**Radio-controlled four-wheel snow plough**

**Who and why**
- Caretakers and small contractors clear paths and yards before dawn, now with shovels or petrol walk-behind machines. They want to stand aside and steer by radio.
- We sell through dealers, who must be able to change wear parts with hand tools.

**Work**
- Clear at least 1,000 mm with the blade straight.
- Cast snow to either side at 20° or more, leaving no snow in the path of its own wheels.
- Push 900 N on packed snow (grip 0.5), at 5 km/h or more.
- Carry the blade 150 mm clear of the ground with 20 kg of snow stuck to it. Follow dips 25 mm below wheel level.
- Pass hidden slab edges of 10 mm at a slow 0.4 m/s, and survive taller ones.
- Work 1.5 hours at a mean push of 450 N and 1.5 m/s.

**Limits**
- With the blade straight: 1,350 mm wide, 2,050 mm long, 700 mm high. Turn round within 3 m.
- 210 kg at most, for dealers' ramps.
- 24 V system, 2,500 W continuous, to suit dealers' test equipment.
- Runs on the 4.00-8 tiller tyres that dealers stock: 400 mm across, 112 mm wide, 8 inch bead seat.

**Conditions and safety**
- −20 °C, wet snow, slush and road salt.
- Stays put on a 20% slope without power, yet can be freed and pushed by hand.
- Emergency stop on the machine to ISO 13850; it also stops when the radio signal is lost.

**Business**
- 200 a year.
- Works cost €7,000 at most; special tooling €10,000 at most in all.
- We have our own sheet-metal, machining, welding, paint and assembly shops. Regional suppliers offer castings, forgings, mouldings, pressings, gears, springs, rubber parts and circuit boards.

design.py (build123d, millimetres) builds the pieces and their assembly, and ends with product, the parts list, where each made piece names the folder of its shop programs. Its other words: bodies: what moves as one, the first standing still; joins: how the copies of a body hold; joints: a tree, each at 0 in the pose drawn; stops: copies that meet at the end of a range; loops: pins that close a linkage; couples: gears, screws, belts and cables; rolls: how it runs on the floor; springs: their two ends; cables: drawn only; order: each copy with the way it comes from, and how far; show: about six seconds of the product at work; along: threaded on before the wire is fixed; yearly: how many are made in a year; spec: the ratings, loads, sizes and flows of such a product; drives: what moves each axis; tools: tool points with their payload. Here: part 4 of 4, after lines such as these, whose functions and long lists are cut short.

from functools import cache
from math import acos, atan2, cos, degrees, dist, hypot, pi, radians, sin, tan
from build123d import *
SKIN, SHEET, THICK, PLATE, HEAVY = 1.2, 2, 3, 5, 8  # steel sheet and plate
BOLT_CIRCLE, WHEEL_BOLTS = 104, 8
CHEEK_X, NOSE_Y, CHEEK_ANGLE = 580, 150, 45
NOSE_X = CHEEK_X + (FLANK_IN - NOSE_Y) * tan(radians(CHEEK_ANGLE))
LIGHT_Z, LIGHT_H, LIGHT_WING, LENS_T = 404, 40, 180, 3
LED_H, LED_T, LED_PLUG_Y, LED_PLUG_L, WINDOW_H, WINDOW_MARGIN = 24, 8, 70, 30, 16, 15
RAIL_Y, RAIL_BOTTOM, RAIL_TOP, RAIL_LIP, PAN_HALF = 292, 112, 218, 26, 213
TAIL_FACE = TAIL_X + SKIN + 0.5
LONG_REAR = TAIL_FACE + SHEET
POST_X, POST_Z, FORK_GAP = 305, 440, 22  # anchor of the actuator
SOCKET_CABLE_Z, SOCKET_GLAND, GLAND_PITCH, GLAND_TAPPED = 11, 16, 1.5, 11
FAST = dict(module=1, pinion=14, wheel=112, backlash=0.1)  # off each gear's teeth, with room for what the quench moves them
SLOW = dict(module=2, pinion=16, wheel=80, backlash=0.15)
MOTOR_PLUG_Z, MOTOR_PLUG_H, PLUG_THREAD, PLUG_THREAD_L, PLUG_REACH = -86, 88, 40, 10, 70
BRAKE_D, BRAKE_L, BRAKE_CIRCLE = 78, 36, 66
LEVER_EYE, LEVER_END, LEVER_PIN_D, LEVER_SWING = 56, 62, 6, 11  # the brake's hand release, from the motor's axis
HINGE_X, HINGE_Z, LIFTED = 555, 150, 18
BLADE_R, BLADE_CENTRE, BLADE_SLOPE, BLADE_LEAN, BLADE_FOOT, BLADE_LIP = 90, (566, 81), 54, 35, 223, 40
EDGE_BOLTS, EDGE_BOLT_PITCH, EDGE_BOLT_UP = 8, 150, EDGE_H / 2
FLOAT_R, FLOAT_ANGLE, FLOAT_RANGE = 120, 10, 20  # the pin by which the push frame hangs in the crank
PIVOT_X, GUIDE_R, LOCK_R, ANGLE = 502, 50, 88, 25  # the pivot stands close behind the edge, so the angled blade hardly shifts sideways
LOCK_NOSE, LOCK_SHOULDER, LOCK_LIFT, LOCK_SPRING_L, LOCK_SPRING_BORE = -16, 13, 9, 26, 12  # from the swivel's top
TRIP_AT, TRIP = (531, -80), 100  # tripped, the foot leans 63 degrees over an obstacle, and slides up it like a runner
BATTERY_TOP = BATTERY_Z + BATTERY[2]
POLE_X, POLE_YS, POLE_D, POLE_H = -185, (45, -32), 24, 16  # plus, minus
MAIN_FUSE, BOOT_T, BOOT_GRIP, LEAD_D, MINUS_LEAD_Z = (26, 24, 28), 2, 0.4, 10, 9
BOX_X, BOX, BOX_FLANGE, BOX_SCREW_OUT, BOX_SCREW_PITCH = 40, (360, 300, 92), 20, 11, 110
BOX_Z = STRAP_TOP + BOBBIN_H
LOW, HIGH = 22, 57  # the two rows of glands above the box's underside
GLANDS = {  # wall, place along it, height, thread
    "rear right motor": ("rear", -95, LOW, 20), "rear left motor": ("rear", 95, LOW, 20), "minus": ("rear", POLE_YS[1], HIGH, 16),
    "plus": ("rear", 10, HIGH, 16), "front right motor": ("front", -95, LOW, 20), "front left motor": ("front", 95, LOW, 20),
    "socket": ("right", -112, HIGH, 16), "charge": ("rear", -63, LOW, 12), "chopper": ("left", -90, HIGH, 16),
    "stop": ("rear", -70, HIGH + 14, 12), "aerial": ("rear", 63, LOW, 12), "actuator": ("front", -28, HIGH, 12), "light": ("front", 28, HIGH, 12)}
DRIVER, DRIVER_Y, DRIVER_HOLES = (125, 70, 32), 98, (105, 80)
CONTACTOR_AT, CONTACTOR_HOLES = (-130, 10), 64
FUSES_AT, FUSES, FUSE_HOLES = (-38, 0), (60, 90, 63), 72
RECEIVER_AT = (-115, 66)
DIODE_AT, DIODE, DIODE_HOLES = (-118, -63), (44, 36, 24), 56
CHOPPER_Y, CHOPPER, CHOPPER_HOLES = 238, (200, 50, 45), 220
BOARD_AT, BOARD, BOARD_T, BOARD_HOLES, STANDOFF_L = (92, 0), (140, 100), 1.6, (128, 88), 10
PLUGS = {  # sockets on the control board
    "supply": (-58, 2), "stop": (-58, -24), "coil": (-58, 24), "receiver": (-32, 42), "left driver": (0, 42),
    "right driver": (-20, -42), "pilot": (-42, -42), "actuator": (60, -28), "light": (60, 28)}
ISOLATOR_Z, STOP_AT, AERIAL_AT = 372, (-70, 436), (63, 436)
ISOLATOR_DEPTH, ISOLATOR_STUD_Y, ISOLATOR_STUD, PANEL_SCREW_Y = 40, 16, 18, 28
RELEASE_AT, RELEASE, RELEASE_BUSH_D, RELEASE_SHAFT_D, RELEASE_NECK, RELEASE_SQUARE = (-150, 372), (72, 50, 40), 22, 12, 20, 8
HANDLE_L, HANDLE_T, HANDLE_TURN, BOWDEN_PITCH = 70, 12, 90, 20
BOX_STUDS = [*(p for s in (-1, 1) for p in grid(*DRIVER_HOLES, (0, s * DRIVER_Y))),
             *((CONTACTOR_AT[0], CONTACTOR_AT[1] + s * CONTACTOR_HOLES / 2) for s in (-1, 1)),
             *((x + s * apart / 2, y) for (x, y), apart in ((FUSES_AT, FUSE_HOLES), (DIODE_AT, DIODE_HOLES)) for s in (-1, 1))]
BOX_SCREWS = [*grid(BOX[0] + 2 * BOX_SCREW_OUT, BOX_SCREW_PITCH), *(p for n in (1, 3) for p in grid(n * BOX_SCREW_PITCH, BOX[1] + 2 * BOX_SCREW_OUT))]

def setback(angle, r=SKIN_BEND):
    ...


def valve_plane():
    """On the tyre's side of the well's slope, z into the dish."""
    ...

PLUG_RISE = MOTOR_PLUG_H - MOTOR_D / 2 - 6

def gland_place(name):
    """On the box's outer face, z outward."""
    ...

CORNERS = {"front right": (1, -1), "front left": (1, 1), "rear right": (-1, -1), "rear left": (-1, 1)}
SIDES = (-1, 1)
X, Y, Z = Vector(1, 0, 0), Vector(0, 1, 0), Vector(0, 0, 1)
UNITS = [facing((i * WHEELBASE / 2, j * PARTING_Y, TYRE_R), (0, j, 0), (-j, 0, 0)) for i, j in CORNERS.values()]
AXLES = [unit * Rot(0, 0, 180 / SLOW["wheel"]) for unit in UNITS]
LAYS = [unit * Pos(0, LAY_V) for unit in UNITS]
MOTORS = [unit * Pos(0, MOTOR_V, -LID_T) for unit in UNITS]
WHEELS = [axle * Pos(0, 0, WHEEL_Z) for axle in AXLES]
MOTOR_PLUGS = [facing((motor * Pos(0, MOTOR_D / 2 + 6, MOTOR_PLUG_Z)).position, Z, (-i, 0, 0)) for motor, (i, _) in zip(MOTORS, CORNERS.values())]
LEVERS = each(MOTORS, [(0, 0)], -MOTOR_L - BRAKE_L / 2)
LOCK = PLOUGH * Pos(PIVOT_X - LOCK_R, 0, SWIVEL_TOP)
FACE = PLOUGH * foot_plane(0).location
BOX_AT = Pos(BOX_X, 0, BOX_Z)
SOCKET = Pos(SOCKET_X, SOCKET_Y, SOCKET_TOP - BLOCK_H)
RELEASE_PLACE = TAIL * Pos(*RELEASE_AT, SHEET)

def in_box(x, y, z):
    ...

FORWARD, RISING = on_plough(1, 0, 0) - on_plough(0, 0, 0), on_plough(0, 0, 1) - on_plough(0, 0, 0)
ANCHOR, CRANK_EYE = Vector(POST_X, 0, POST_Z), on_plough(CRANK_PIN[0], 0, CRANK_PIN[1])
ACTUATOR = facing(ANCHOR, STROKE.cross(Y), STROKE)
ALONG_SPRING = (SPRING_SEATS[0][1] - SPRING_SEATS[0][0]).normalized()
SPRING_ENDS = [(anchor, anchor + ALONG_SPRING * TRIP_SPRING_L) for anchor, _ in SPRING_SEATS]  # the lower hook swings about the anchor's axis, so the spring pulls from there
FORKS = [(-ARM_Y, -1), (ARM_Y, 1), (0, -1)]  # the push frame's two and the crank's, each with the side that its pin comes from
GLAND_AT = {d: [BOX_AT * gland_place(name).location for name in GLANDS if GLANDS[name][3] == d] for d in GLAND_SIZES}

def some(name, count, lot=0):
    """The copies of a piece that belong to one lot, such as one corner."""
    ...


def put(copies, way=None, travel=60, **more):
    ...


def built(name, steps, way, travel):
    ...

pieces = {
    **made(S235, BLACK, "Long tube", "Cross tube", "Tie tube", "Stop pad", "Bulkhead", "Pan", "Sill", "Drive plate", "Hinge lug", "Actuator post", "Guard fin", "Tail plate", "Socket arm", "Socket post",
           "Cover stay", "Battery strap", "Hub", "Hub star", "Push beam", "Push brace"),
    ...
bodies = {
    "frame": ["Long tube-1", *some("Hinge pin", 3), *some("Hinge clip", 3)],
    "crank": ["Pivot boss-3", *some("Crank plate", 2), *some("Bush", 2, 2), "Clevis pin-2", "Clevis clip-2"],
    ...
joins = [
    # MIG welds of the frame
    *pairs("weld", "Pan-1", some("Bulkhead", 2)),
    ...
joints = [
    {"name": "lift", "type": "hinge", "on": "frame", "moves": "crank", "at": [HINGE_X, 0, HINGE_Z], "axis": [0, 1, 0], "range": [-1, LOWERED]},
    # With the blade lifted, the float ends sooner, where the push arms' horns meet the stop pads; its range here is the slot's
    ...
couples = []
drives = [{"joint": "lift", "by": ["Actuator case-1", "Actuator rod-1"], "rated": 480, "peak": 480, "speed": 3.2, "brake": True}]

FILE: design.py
for k, corner in enumerate(CORNERS):
    one = lambda name: f"{name}-{k + 1}"
    bodies[f"{corner} wheel"] = [*map(one, ["Axle", "Axle gear", "Gear key", "Gear spacer", "Seal sleeve", "Wheel bearing inner", "Axle bearing inner", "Hub", "Hub star", "Hub key",
                                            "Axle washer", "Axle bolt", "Tyre", "Valve"]), *some("Rim half", 2, k), *some("Wheel bolt", WHEEL_BOLTS, k)]
    bodies[f"{corner} layshaft"] = [*map(one, ["Layshaft", "Lay gear", "Lay key"]), *some("Lay bearing inner", 2, k)]
    bodies[f"{corner} rotor"] = [one("Motor rotor"), one("Brake disc")]
    bodies[f"{corner} brake lever"] = [one("Brake lever")]
    joints.append({"name": f"{corner} brake lever", "type": "hinge", "on": "frame", "moves": f"{corner} brake lever", "at": list(LEVERS[k].position), "axis": [-CORNERS[corner][1], 0, 0],
                   "range": [0, LEVER_SWING]})
    for part, at in (("wheel", UNITS[k]), ("layshaft", LAYS[k]), ("rotor", MOTORS[k])):
        joints.append({"name": f"{corner} {part}", "type": "hinge", "on": "frame", "moves": f"{corner} {part}", "at": list(at.position), "axis": [0, 1, 0]})
    couples += [{"follows": f"{corner} layshaft", "drive": f"{corner} wheel", "ratio": -SLOW["wheel"] / SLOW["pinion"], "between": [one("Layshaft"), one("Axle gear")]},
                {"follows": f"{corner} rotor", "drive": f"{corner} layshaft", "ratio": -FAST["wheel"] / FAST["pinion"], "between": [one("Motor rotor"), one("Lay gear")]},
                {"follows": f"{corner} brake lever", "drive": "release", "ratio": LEVER_SWING / HANDLE_TURN, "cable": True}]
    # 1.6 N m x 40 at 92%, twice that at the driver's peak current; 75 rpm is 5.7 km/h
    drives.append({"joint": f"{corner} wheel", "by": [one("Motor stator"), one("Motor rotor")], "rated": 58, "peak": 116, "speed": 450, "brake": True})


def gear_unit(k, corner):
    """Built on the bench: both shafts are finished under the press, set in mesh, and lowered into the lid. The unit is then bolted to its drive plate."""
    one, out = lambda name: f"{name}-{k + 1}", Y * CORNERS[corner][1]
    radial, rings = Plane(AXLES[k]).x_dir, lambda name, copy=k + 1: [f"{name} {ring}-{copy}" for ring in ("inner", "outer")]
    layshaft = [put(one("Layshaft")), put(one("Lay key"), Plane(LAYS[k]).x_dir), put(one("Lay gear"), -out), put(rings("Lay bearing", 2 * k + 1), -out), put(rings("Lay bearing", 2 * k + 2), out)]
    axle = [put(one("Axle")), put(one("Gear key"), radial), put(one("Axle gear"), out, 180), put(one("Gear spacer"), out, 150), put(rings("Wheel bearing"), out, 140), put(rings("Axle bearing"), -out)]
    return [*built(f"{corner} gear unit", [
        put(one("Gear lid")), put(some("Dowel", 2, k), out), put(one("Breather"), -out),
        *built(f"{corner} gear train", [*layshaft, *built(f"{corner} axle set", axle, -Z, 60)], out, 80),
        *built(f"{corner} case", [put(one("Gear case")), put(one("Shaft seal"), out)], out, 190), put(some("Case screw", 4, k), out, 80),
        put(one("Gear cap"), out), put(some("Cap screw", 4, k), out), put(one("Seal sleeve"), out, 120), put(one("Hub key"), radial),
        *built(f"{corner} hub", [put(one("Hub")), put(one("Hub star"), -out)], out, 70), put(one("Axle washer"), out), put(one("Axle bolt"), out),
        put([one("Motor stator"), one("Motor rotor")], -out), put(some("Motor screw", 4, k), -out, 130),
        put([one("Brake"), one("Brake disc"), one("Brake lever")], -out), put(some("Brake screw", 3, k), -out)], out, 260),
        put(some("Mount screw", 4, k), out, 90), *(put(some("Mount nut", 2, 2 * k + row), path=[list(-out * 14), [0, 0, up]]) for row, up in enumerate((150, -200)))]


def wheel(k, corner):
    out, (inner, outer) = Y * CORNERS[corner][1], some("Rim half", 2, k)
    return [*built(f"{corner} tyre set", [put(outer), put(inner, -out, 80), put(f"Valve-{k + 1}", -Plane(WHEELS[k] * valve_plane().location).z_dir, 30), put(f"Tyre-{k + 1}", -out, 120)], out, 120),
            put(some("Wheel bolt", WHEEL_BOLTS, k), out, 70)]


def both(name, travel=60, way=1, count=1, first=0):
    """A right and a left lot, each from its own side."""
    return [put(some(name, count, first + lot), Y * s * way, travel) for lot, s in enumerate(SIDES)]


BEHIND, AHEAD = -Plane(FACE).z_dir, Plane(FACE).z_dir
order = [
    put("Pan-1"), put(some("Pan stud", 2), -Z), put("Bulkhead-1", -X), put("Bulkhead-2", X), put(some("Long tube", 2), Z), put(some("Cross tube", 3), Z),
    *both("Drive plate"), *both("Drive plate", first=2), put(some("Tie tube", 2), -Z), put(some("Stop pad", 2), X), put(some("Hinge lug", 4), -Z), put(some("Actuator post", 2), Z),
    put("Socket post-1", Z), put("Socket arm-1", -Y, 120), put(some("Tube stud", 4), Z), put(some("Sill", 2), Z),
    *both("Sill stud", count=2), put(some("Guard fin", 2), -X), *built("tail set", [put("Tail plate-1"), put(some("Clinch nut M6", 2, 4), -Z)], -X, 60),
    *built("push frame set", [
        put("Push beam-1"), put(some("Push brace", 2), FORWARD), put("Deck-1", RISING), *both("Push arm"), *both("Pivot boss"), put(some("Float lug", 2), RISING),
        *(put(f"Bush-{k + 1}", Y * SIDES[k % 2], 30) for k in range(4)),
        *built("swivel set", [put("Swivel-1"), *both("Spring anchor"), put("Lock sleeve-1", RISING), put("Lock spring-1", -RISING), put("Lock pin-1", -RISING, 80), put("Knob-1", RISING)], RISING, 100),
        put(some("Swivel bush", 2), RISING), put(some("Swivel bolt", 2), RISING), put(some("Swivel nut", 2), -RISING),
        *built("crank set", [put("Pivot boss-3"), *both("Crank plate"), *both("Bush", 30, first=4)], RISING, 100),
        put("Clevis pin-3", -Y, 50), put("Clevis clip-3", Z, 40)], X, 200),
    *(put(f"Hinge pin-{k + 1}", Y * way, 70) for k, (_, way) in enumerate(FORKS)), put(some("Hinge clip", 3), -Z, 40),
    put(["Actuator case-1", "Actuator rod-1"], Z, 80), put(some("Clevis pin", 2), -Y, 50), put(some("Clevis clip", 2), Z, 40),
    put("Stop button-1", -X), put("Button nut-1", X, 50), put("Aerial-1", -X), put("Aerial nut-1", X, 20), put("Isolator-1", X, 80), put(some("Isolator screw", 2), -X),
    put(["Release case-1", "Release cam-1"], X, 60), put(some("Release screw", 2), -X), put("Release handle-1", -X), put("Handle screw-1", -X),
    *(step for k, corner in enumerate(CORNERS) for step in gear_unit(k, corner)),
    put("Battery mat-1", Z, 300), put("Battery-1", Z, 300), put("Chopper-1", Z, 220), put(some("Chopper nut", 2), Z, 220),
    # Box and straps are one bench-built unit: its leads are threaded, ended in their plugs and lugs and tested there, and it lifts off the battery by four nuts
    *built("box set", [put("Box-1"), put(some("Bobbin stud", 4), Z), put(some("Box stud", len(BOX_STUDS)), -Z), put(some("Standoff", 4), -Z), put("Box front-1", X), put("Box rear-1", -X),
                       *built("rim set", [put("Box rim-1"), put(some("Lid post", len(BOX_SCREWS)), -Z)], Z, 60), put(some("Bobbin", 4), -Z),
                       *(step for k in range(2) for step in built(f"strap {k + 1}", [put(f"Battery strap-{k + 1}"), put(f"Strap pad-{k + 1}", -Z)], -Z, 60)), put(some("Bobbin screw", 4), -Z),
                       *(put(f"{name} M{d}-{k + 1}", Plane(at).z_dir * way, 20) for d in GLAND_AT for k, at in enumerate(GLAND_AT[d]) for name, way in (("Gland", 1), ("Gland nut", -1))),
                       put("Vent-1", X, 20), put("Vent nut-1", -X, 20), put(some("Motor driver", 2), Z, 100),
                       put(["Contactor-1", "Fuse block-1", "Charge diode-1", "Receiver-1", "Control board-1"], Z, 100),
                       put(some("Box nut", len(BOX_STUDS)), Z, 100), put(some("Board screw", 4), Z, 100),
                       *built("lid set", [put("Box lid-1"), put("Box gasket-1", -Z)], Z, 60), put(some("Lid screw", len(BOX_SCREWS)), Z)], Z, 150),
    put(some("Strap washer", 4), Z), put(some("Strap nut", 4), Z), put(some("Motor plug", 4), Z), put(some("Stud boot", 2), X, 40),
    *built("socket set", [put("Socket block-1"), put("Socket gland-1", Y), put("Charging socket-1", Z), *built("cap set", [put("Socket cap-1"), put("Cap ring-1", -Z, 20)], Z, 40)], X, 80),
    put(some("Block screw", 2), -Y), put("Main fuse-1", Z), put(["Plus bolt-1", "Minus bolt-1"], Z), put(["Plus boot-1", "Minus boot-1"], Z),
    *built("cover", [put("Bonnet-1"), put("Bed-1", -Z),
                     *(step for k, side in enumerate(("Right", "Left"))
                       for step in built(f"{side.lower()} flank set", [put(f"{side} flank-1"), put(some("Clinch nut M6", 4, k), -Y * SIDES[k])], Y * SIDES[k], 160)),
                     put("Nose-1", X), put("Chin-1", -Z), put("LED strip-1", -X), put("Light lens-1", X)], Z, 420),
    *both("Cover stay", count=2), *both("Stay washer", count=2), *both("Stay nut", count=2), *both("Cover screw", count=4), put(some("Bed washer", 2), Z), put(some("Cover screw", 2, 4), Z),
    *built("blade set", [put("Blade skin-1"), put("Blade tube-1", -FORWARD), put("Blade beam-1", BEHIND), *both("Inner rib", 420), *both("Outer rib", 160),
                         put(some("Spring lug", 2), ALONG_SPRING), put(some("Buffer lug", 2), -FORWARD), put(some("Skid tab", 2), -FORWARD),
                         put(some("Buffer", 2), -RISING, 30), put(some("Buffer nut", 2), RISING, 20),
                         put("Cutting edge-1", AHEAD), put(some("Edge bolt", EDGE_BOLTS), AHEAD), put(some("Edge washer", EDGE_BOLTS), BEHIND, 20), put(some("Edge nut", EDGE_BOLTS), BEHIND, 20),
                         *(step for k in range(2) for step in built(f"skid {k + 1}", [put(f"Skid stem-{k + 1}"), put(f"Skid nut-{3 * k + 1}", -RISING), put(f"Skid-{k + 1}", -RISING),
                                                                                     put(f"Skid nut-{3 * k + 2}", RISING)], -RISING, 50)),
                         put(["Skid nut-3", "Skid nut-6"], RISING, 26),
                         *(step for k in range(2) for step in built(f"eye {k + 1}", [put(f"Eye bolt-{k + 1}"), put(f"Eye lock nut-{k + 1}", ALONG_SPRING)], -ALONG_SPRING, 50)),
                         put(some("Eye nut", 2), ALONG_SPRING, 40)], FORWARD, 150),
    *both("Trip pin", 30), put(some("Pin clip", 2), -FORWARD, 30),
    put(some("Trip spring", 2), -FORWARD, 40),  # they are hooked in with the eye bolts backed off, and then drawn up by the nuts
    *(step for k, corner in enumerate(CORNERS) for step in wheel(k, corner)),
]


def cable(d, colour, *corners, first="frame", last="frame", bend=3.2):
    """A cable through corner points, bent there at bend diameters; it starts on the body first, and its last run lies on the body last."""
    corners = [Vector(c) for c in corners]
    ways = [(b - a).normalized() for a, b in zip(corners, corners[1:])]
    through = [(corners[0], ways[0])]
    for corner, before, after in zip(corners[1:], ways, ways[1:]):
        run = setback(before.get_angle(after), bend * d)
        through += [(corner - before * run, before), (corner + after * run, after)]
    through.append((corners[-1], ways[-1]))
    return {"d": d, "finish": f"{colour} rubber", "through": [[first if k == 0 else last if k >= len(through) - 2 else "frame", list(at), list(way)] for k, (at, way) in enumerate(through)]}


def at_gland(name, out):
    return (BOX_AT * gland_place(name).location * Pos(0, 0, out)).position


def at_plug(name, z=STANDOFF_L + BOARD_T + 8):
    return in_box(BOARD_AT[0] + PLUGS[name][0], BOARD_AT[1] + PLUGS[name][1], z)


def motor_cables(k, corner):
    i, j = CORNERS[corner]
    name = f"{corner} motor"
    on_plug = lambda x, y=0: (MOTOR_PLUGS[k] * Pos(x, 0, PLUG_RISE)).position - Y * j * y
    brake = (LEVERS[k] * Pos(0, BRAKE_D / 2)).position
    return [cable(13, "orange", in_box(i * (DRIVER[0] / 2 + 15), GLANDS[name][1], LOW), at_gland(name, 55), on_plug(PLUG_REACH + 25), on_plug(PLUG_REACH)),
            cable(4, "black", brake, (brake.X, brake.Y, on_plug(0).Z), on_plug(0, 20))]


def bowden(axle, k, y):
    """The sheath bears on one axle's right brake lever, and the wire runs on to the left one: the handle draws the two together."""
    right, left = ((lever * Pos(0, -LEVER_EYE)).position for lever in LEVERS[k:k + 2])
    x, under = RELEASE_PLACE.position.X + RELEASE[2] / 2, RELEASE_AT[1] - RELEASE[1] / 2
    way = (right.X, y, right.Z), (x, y, right.Z), (x, y, under)
    pair = [cable(5, "black", right - Y * THICK / 2, *way, first=f"{axle} right brake lever", bend=8), cable(2, "grey", left, *way, first=f"{axle} left brake lever", bend=20)]
    for part in pair:  # inside the case they end on the cam
        part["through"].append(["release handle", [x, y, RELEASE_AT[1] - BOWDEN_PITCH / 2], [0, 0, 1]])
    return pair


FUSE_REAR, FUSE_FRONT, FUSE_SIDE = FUSES_AT[0] - FUSES[0] / 2, FUSES_AT[0] + FUSES[0] / 2, FUSES[1] / 2
STUD_X, TERMINAL_Z, OVERHEAD = LONG_REAR + ISOLATOR_DEPTH + ISOLATOR_STUD, SHEET + DRIVER[2] + 10, 76
DIODE_TOP, LIGHT_LOOP = SHEET + DIODE[2], (260, 485)
# Supply: LiFePO4 battery 25.6 V, 100 A lasting and 200 A peak -> 150 A terminal fuse -> isolator -> 25 mm2 into the box. Poles and isolator studs are booted.
#   Drive rail, 24 V 100 A lasting and 200 A peak: contactor -> fuse block, 80 A for each of the two drivers (left, right), 10 mm2.
#     The chopper hangs on it by a 40 A fuse and 2 x 4 mm2: above 31 V it burns what braking returns, when the battery is too cold or too full to take it.
#   Control rail, 24 V: from ahead of the contactor through the block's 15 A fuse to the control board. There it parts: a 7.5 A blade fuse for the actuator,
#     and a 5 A blade fuse for brakes, coils, light and a 72 V converter, which makes 5 V 0.3 A for the board and the receiver.
#   Charging, 29.2 V 20 A, with the isolator open or shut: socket -> 3 x 2.5 mm2 -> ideal diode -> 4 mm2 -> 30 A terminal fuse. The diode keeps the socket dead.
#     The third core is the pilot: the charger's plug bridges it to minus, and that opens the board's guard relay.
# Each wheel motor (25 A, 50 A peak), its Hall sensors and its brake (0.5 A): one channel of its side's driver, by one hybrid cable (3 x 4 mm2 and 8 x 0.25 mm2); the brake's lead joins it at the plug.
# Actuator (2.5 A, 10 A stalled): the board's two reversing relays, and its shunt with a sense amplifier; over 4 A for half a second it is switched off.
# Light (0.35 A), which flashes when the battery is low, and contactor coil (0.2 A): the board's low-side switches.
# Stop, first channel: the button, the release handle's switch and the guard relay lie in series with the contactor's coil, the actuator's relays and the feed of all four brakes.
#   Second channel: the button's other contact opens the drivers' enable line. The guard relay hangs on a watchdog, which only good radio frames keep alive.
#   The contactor's mirror contact is read before each start. Without power, the release handle frees all four brakes for as long as it is held, and the robot can be pushed.
cables = [
    cable(LEAD_D, "red", (POLE_X - MAIN_FUSE[0] / 2, POLE_YS[0], ISOLATOR_Z), (-310, POLE_YS[0], ISOLATOR_Z), (-390, ISOLATOR_STUD_Y, ISOLATOR_Z), (STUD_X, ISOLATOR_STUD_Y, ISOLATOR_Z)),
    cable(LEAD_D, "red", (STUD_X, -ISOLATOR_STUD_Y, ISOLATOR_Z), (-400, -ISOLATOR_STUD_Y, ISOLATOR_Z), at_gland("plus", 140), in_box(CONTACTOR_AT[0] - 21, CONTACTOR_AT[1], HIGH)),
    cable(LEAD_D, "red", in_box(CONTACTOR_AT[0] + 21, CONTACTOR_AT[1], HIGH), in_box(FUSE_REAR, CONTACTOR_AT[1], HIGH)),
    cable(LEAD_D, "black", *((x, POLE_YS[1], BATTERY_TOP + MINUS_LEAD_Z) for x in (POLE_X - POLE_D / 2, at_gland("minus", 110).X)), at_gland("minus", 110), in_box(FUSE_REAR, POLE_YS[1], HIGH)),
    cable(4, "red", in_box(CONTACTOR_AT[0] - 14, CONTACTOR_AT[1], HIGH + 8), in_box(CONTACTOR_AT[0] - 14, CONTACTOR_AT[1], OVERHEAD + 6), in_box(FUSE_REAR + 12, 0, OVERHEAD + 6), in_box(FUSE_REAR + 12, 0, HIGH + 8)),
    *(cable(6, colour, in_box(x, s * FUSE_SIDE, TERMINAL_Z), in_box(x, s * (DRIVER_Y - 10), TERMINAL_Z)) for s in SIDES for x, colour in ((-46, "red"), (-28, "black"))),
    cable(10, "black", in_box(FUSE_REAR + 8, FUSE_SIDE, HIGH), in_box(FUSE_REAR + 8, FUSE_SIDE + 12, HIGH), at_gland("chopper", -55), at_gland("chopper", CHOPPER_Y - BOX[1] / 2),
          (BOX_X + GLANDS["chopper"][1], CHOPPER_Y, RAIL_BOTTOM + SHEET + CHOPPER[2])),
    *(lead for k, corner in enumerate(CORNERS) for lead in motor_cables(k, corner)),
    cable(5, "grey", in_box(FUSE_FRONT, PLUGS["supply"][1], 50), at_plug("supply", 50), at_plug("supply")),
    cable(6, "yellow", (TAIL_FACE + 46, *STOP_AT), at_gland("stop", 100), at_gland("stop", -170), at_plug("stop", GLANDS["stop"][2]), at_plug("stop")),
    cable(4, "yellow", *((TAIL_FACE + 30, *place) for place in ((RELEASE_AT[0], RELEASE_AT[1] + RELEASE[1] / 2), (RELEASE_AT[0], STOP_AT[1]), (STOP_AT[0] - 10, STOP_AT[1])))),
    cable(4, "grey", in_box(CONTACTOR_AT[0], CONTACTOR_AT[1] + 18, HIGH - 9), in_box(CONTACTOR_AT[0], CONTACTOR_AT[1] + 18, OVERHEAD), at_plug("coil", OVERHEAD), at_plug("coil")),
    cable(4, "grey", in_box(*RECEIVER_AT, LOW + 6), in_box(*RECEIVER_AT, OVERHEAD), at_plug("receiver", OVERHEAD), at_plug("receiver")),
    *(cable(4, "grey", at_plug(name), at_plug(name, OVERHEAD), in_box(45, s * DRIVER_Y, OVERHEAD), in_box(45, s * DRIVER_Y, TERMINAL_Z + 10)) for s, name in zip(SIDES, ("right driver", "left driver"))),
    cable(3, "black", (TAIL_FACE + 12, *AERIAL_AT), (-400, *AERIAL_AT), at_gland("aerial", 110), in_box(RECEIVER_AT[0] - 21, GLANDS["aerial"][1], LOW)),
    cable(6, "black", at_plug("actuator"), at_plug("actuator", HIGH), at_gland("actuator", 45), (POST_X, -80, POST_Z + 10), *((ACTUATOR * Pos(53, y, 42)).position for y in (-80, -22)), last="actuator"),
    # The light's lead lies in a loop, so that the cover can be lifted clear before it is unplugged
    cable(5, "black", at_plug("light"), at_plug("light", HIGH), at_gland("light", 45), (POST_X, LED_PLUG_Y, LIGHT_LOOP[1]), (POST_X, *LIGHT_LOOP), (CHEEK_X - 60, *LIGHT_LOOP),
          (CHEEK_X - 60, LED_PLUG_Y, LIGHT_LOOP[1]), (CHEEK_X + 70, LED_PLUG_Y, LIGHT_Z), (NOSE_X - LED_T - LED_PLUG_L, LED_PLUG_Y, LIGHT_Z)),
    cable(9.5, "black", *((SOCKET * Pos(0, y, SOCKET_CABLE_Z)).position for y in (5.6, 114)), at_gland("socket", 90), in_box(GLANDS["socket"][1], DIODE_AT[1], HIGH), in_box(GLANDS["socket"][1], DIODE_AT[1], DIODE_TOP)),
    cable(5, "red", in_box(DIODE_AT[0] - DIODE[0] / 2, DIODE_AT[1], LOW), (POLE_X, DIODE_AT[1], BOX_Z + LOW), (POLE_X, -10, BOX_Z + LOW), (POLE_X, 12, ISOLATOR_Z), (POLE_X, POLE_YS[0] - MAIN_FUSE[1] / 2, ISOLATOR_Z)),
    cable(5, "black", in_box(DIODE_AT[0] + DIODE[0] / 2, DIODE_AT[1] + 12, LOW - 6), in_box(FUSE_REAR, 8 - FUSE_SIDE, LOW - 6)),
    cable(3, "grey", *(in_box(DIODE_AT[0] + 16, DIODE_AT[1] + 12, z) for z in (DIODE_TOP, OVERHEAD + 6)), at_plug("pilot", OVERHEAD + 6), at_plug("pilot")),
    *bowden("front", 0, RELEASE_AT[0] - BOWDEN_PITCH / 2), *bowden("rear", 2, RELEASE_AT[0] + BOWDEN_PITCH / 2),
]

product = {
    "name": "Four-wheel snow plough robot",
    "yearly": 200,
    "pieces": pieces,
    "bodies": bodies,
    "joins": joins,
    "joints": joints,
    "stops": [{"joint": "angle", "at": s * ANGLE, "between": ["Swivel-1", "Swivel bush-2"]} for s in SIDES]
             + [{"joint": "float", "at": at, "between": ["Clevis pin-3", "Crank plate-1"]} for at in (-FLOAT_RANGE, 0)]
             + [{"joint": "trip", "at": 0, "between": ["Buffer-1", "Swivel-1"]}, {"joint": "trip", "at": TRIP, "between": ["Inner rib-1", "Spring anchor-1"]}]
             + [{"joint": "lock", "at": 0, "between": ["Knob-1", "Lock sleeve-1"]}, {"joint": "lock", "at": LOCK_LIFT, "between": ["Lock pin-1", "Lock sleeve-1"]}],
    "loops": [{"between": ["actuator rod", "crank"], "at": list(CRANK_EYE), "axis": [0, 1, 0]}],
    "couples": couples,
    "drives": drives,
    "springs": [*({"copy": f"Trip spring-{k + 1}", "from": ["swivel", list(low)], "to": ["blade", list(high)]} for k, (low, high) in enumerate(SPRING_ENDS)),
                {"copy": "Lock spring-1", "from": ["lock pin", list(LOCK.position + RISING * LOCK_SHOULDER)], "to": ["swivel", list(LOCK.position + RISING * (LOCK_SHOULDER + LOCK_SPRING_L))]}],
    "rolls": {"along": [1, 0, 0], "wheels": [[f"{corner} wheel", f"Tyre-{k + 1}"] for k, corner in enumerate(CORNERS)]},
    "tools": [{"on": "Blade skin-1", "at": list((FACE * Pos(0, BLADE_FOOT / 2)).position), "payload_kg": 20}],  # snow that clings to the lifted blade
    "cables": cables,
    "order": order,
    "show": [{"move": {"lift": LIFTED}, "seconds": 1.2}, {"light": True, "seconds": 0.3}, {"move": {"roll": 700}, "seconds": 1.8}, {"move": {"lift": 0}, "seconds": 1},
             {"move": {"trip": 60}, "seconds": 0.4}, {"move": {"trip": 0}, "seconds": 0.3},
             {"move": {"lock": LOCK_LIFT}, "seconds": 0.2}, {"move": {"angle": ANGLE}, "seconds": 0.6}, {"move": {"lock": 0}, "seconds": 0.2}, {"move": {"roll": 0}, "seconds": 1.2}],
    "spec": {"grams": 160000,
             "volts": 24, "watts": 2500, "hot": {"Battery-1": 40},  # the cells are warmed before they are charged in frost
             "loads": [{"on": "Blade skin-1", "newtons": 900, "way": [-1, 0, 0]}]},  # all that the tyres can push on packed snow, at a friction of 0.5
}
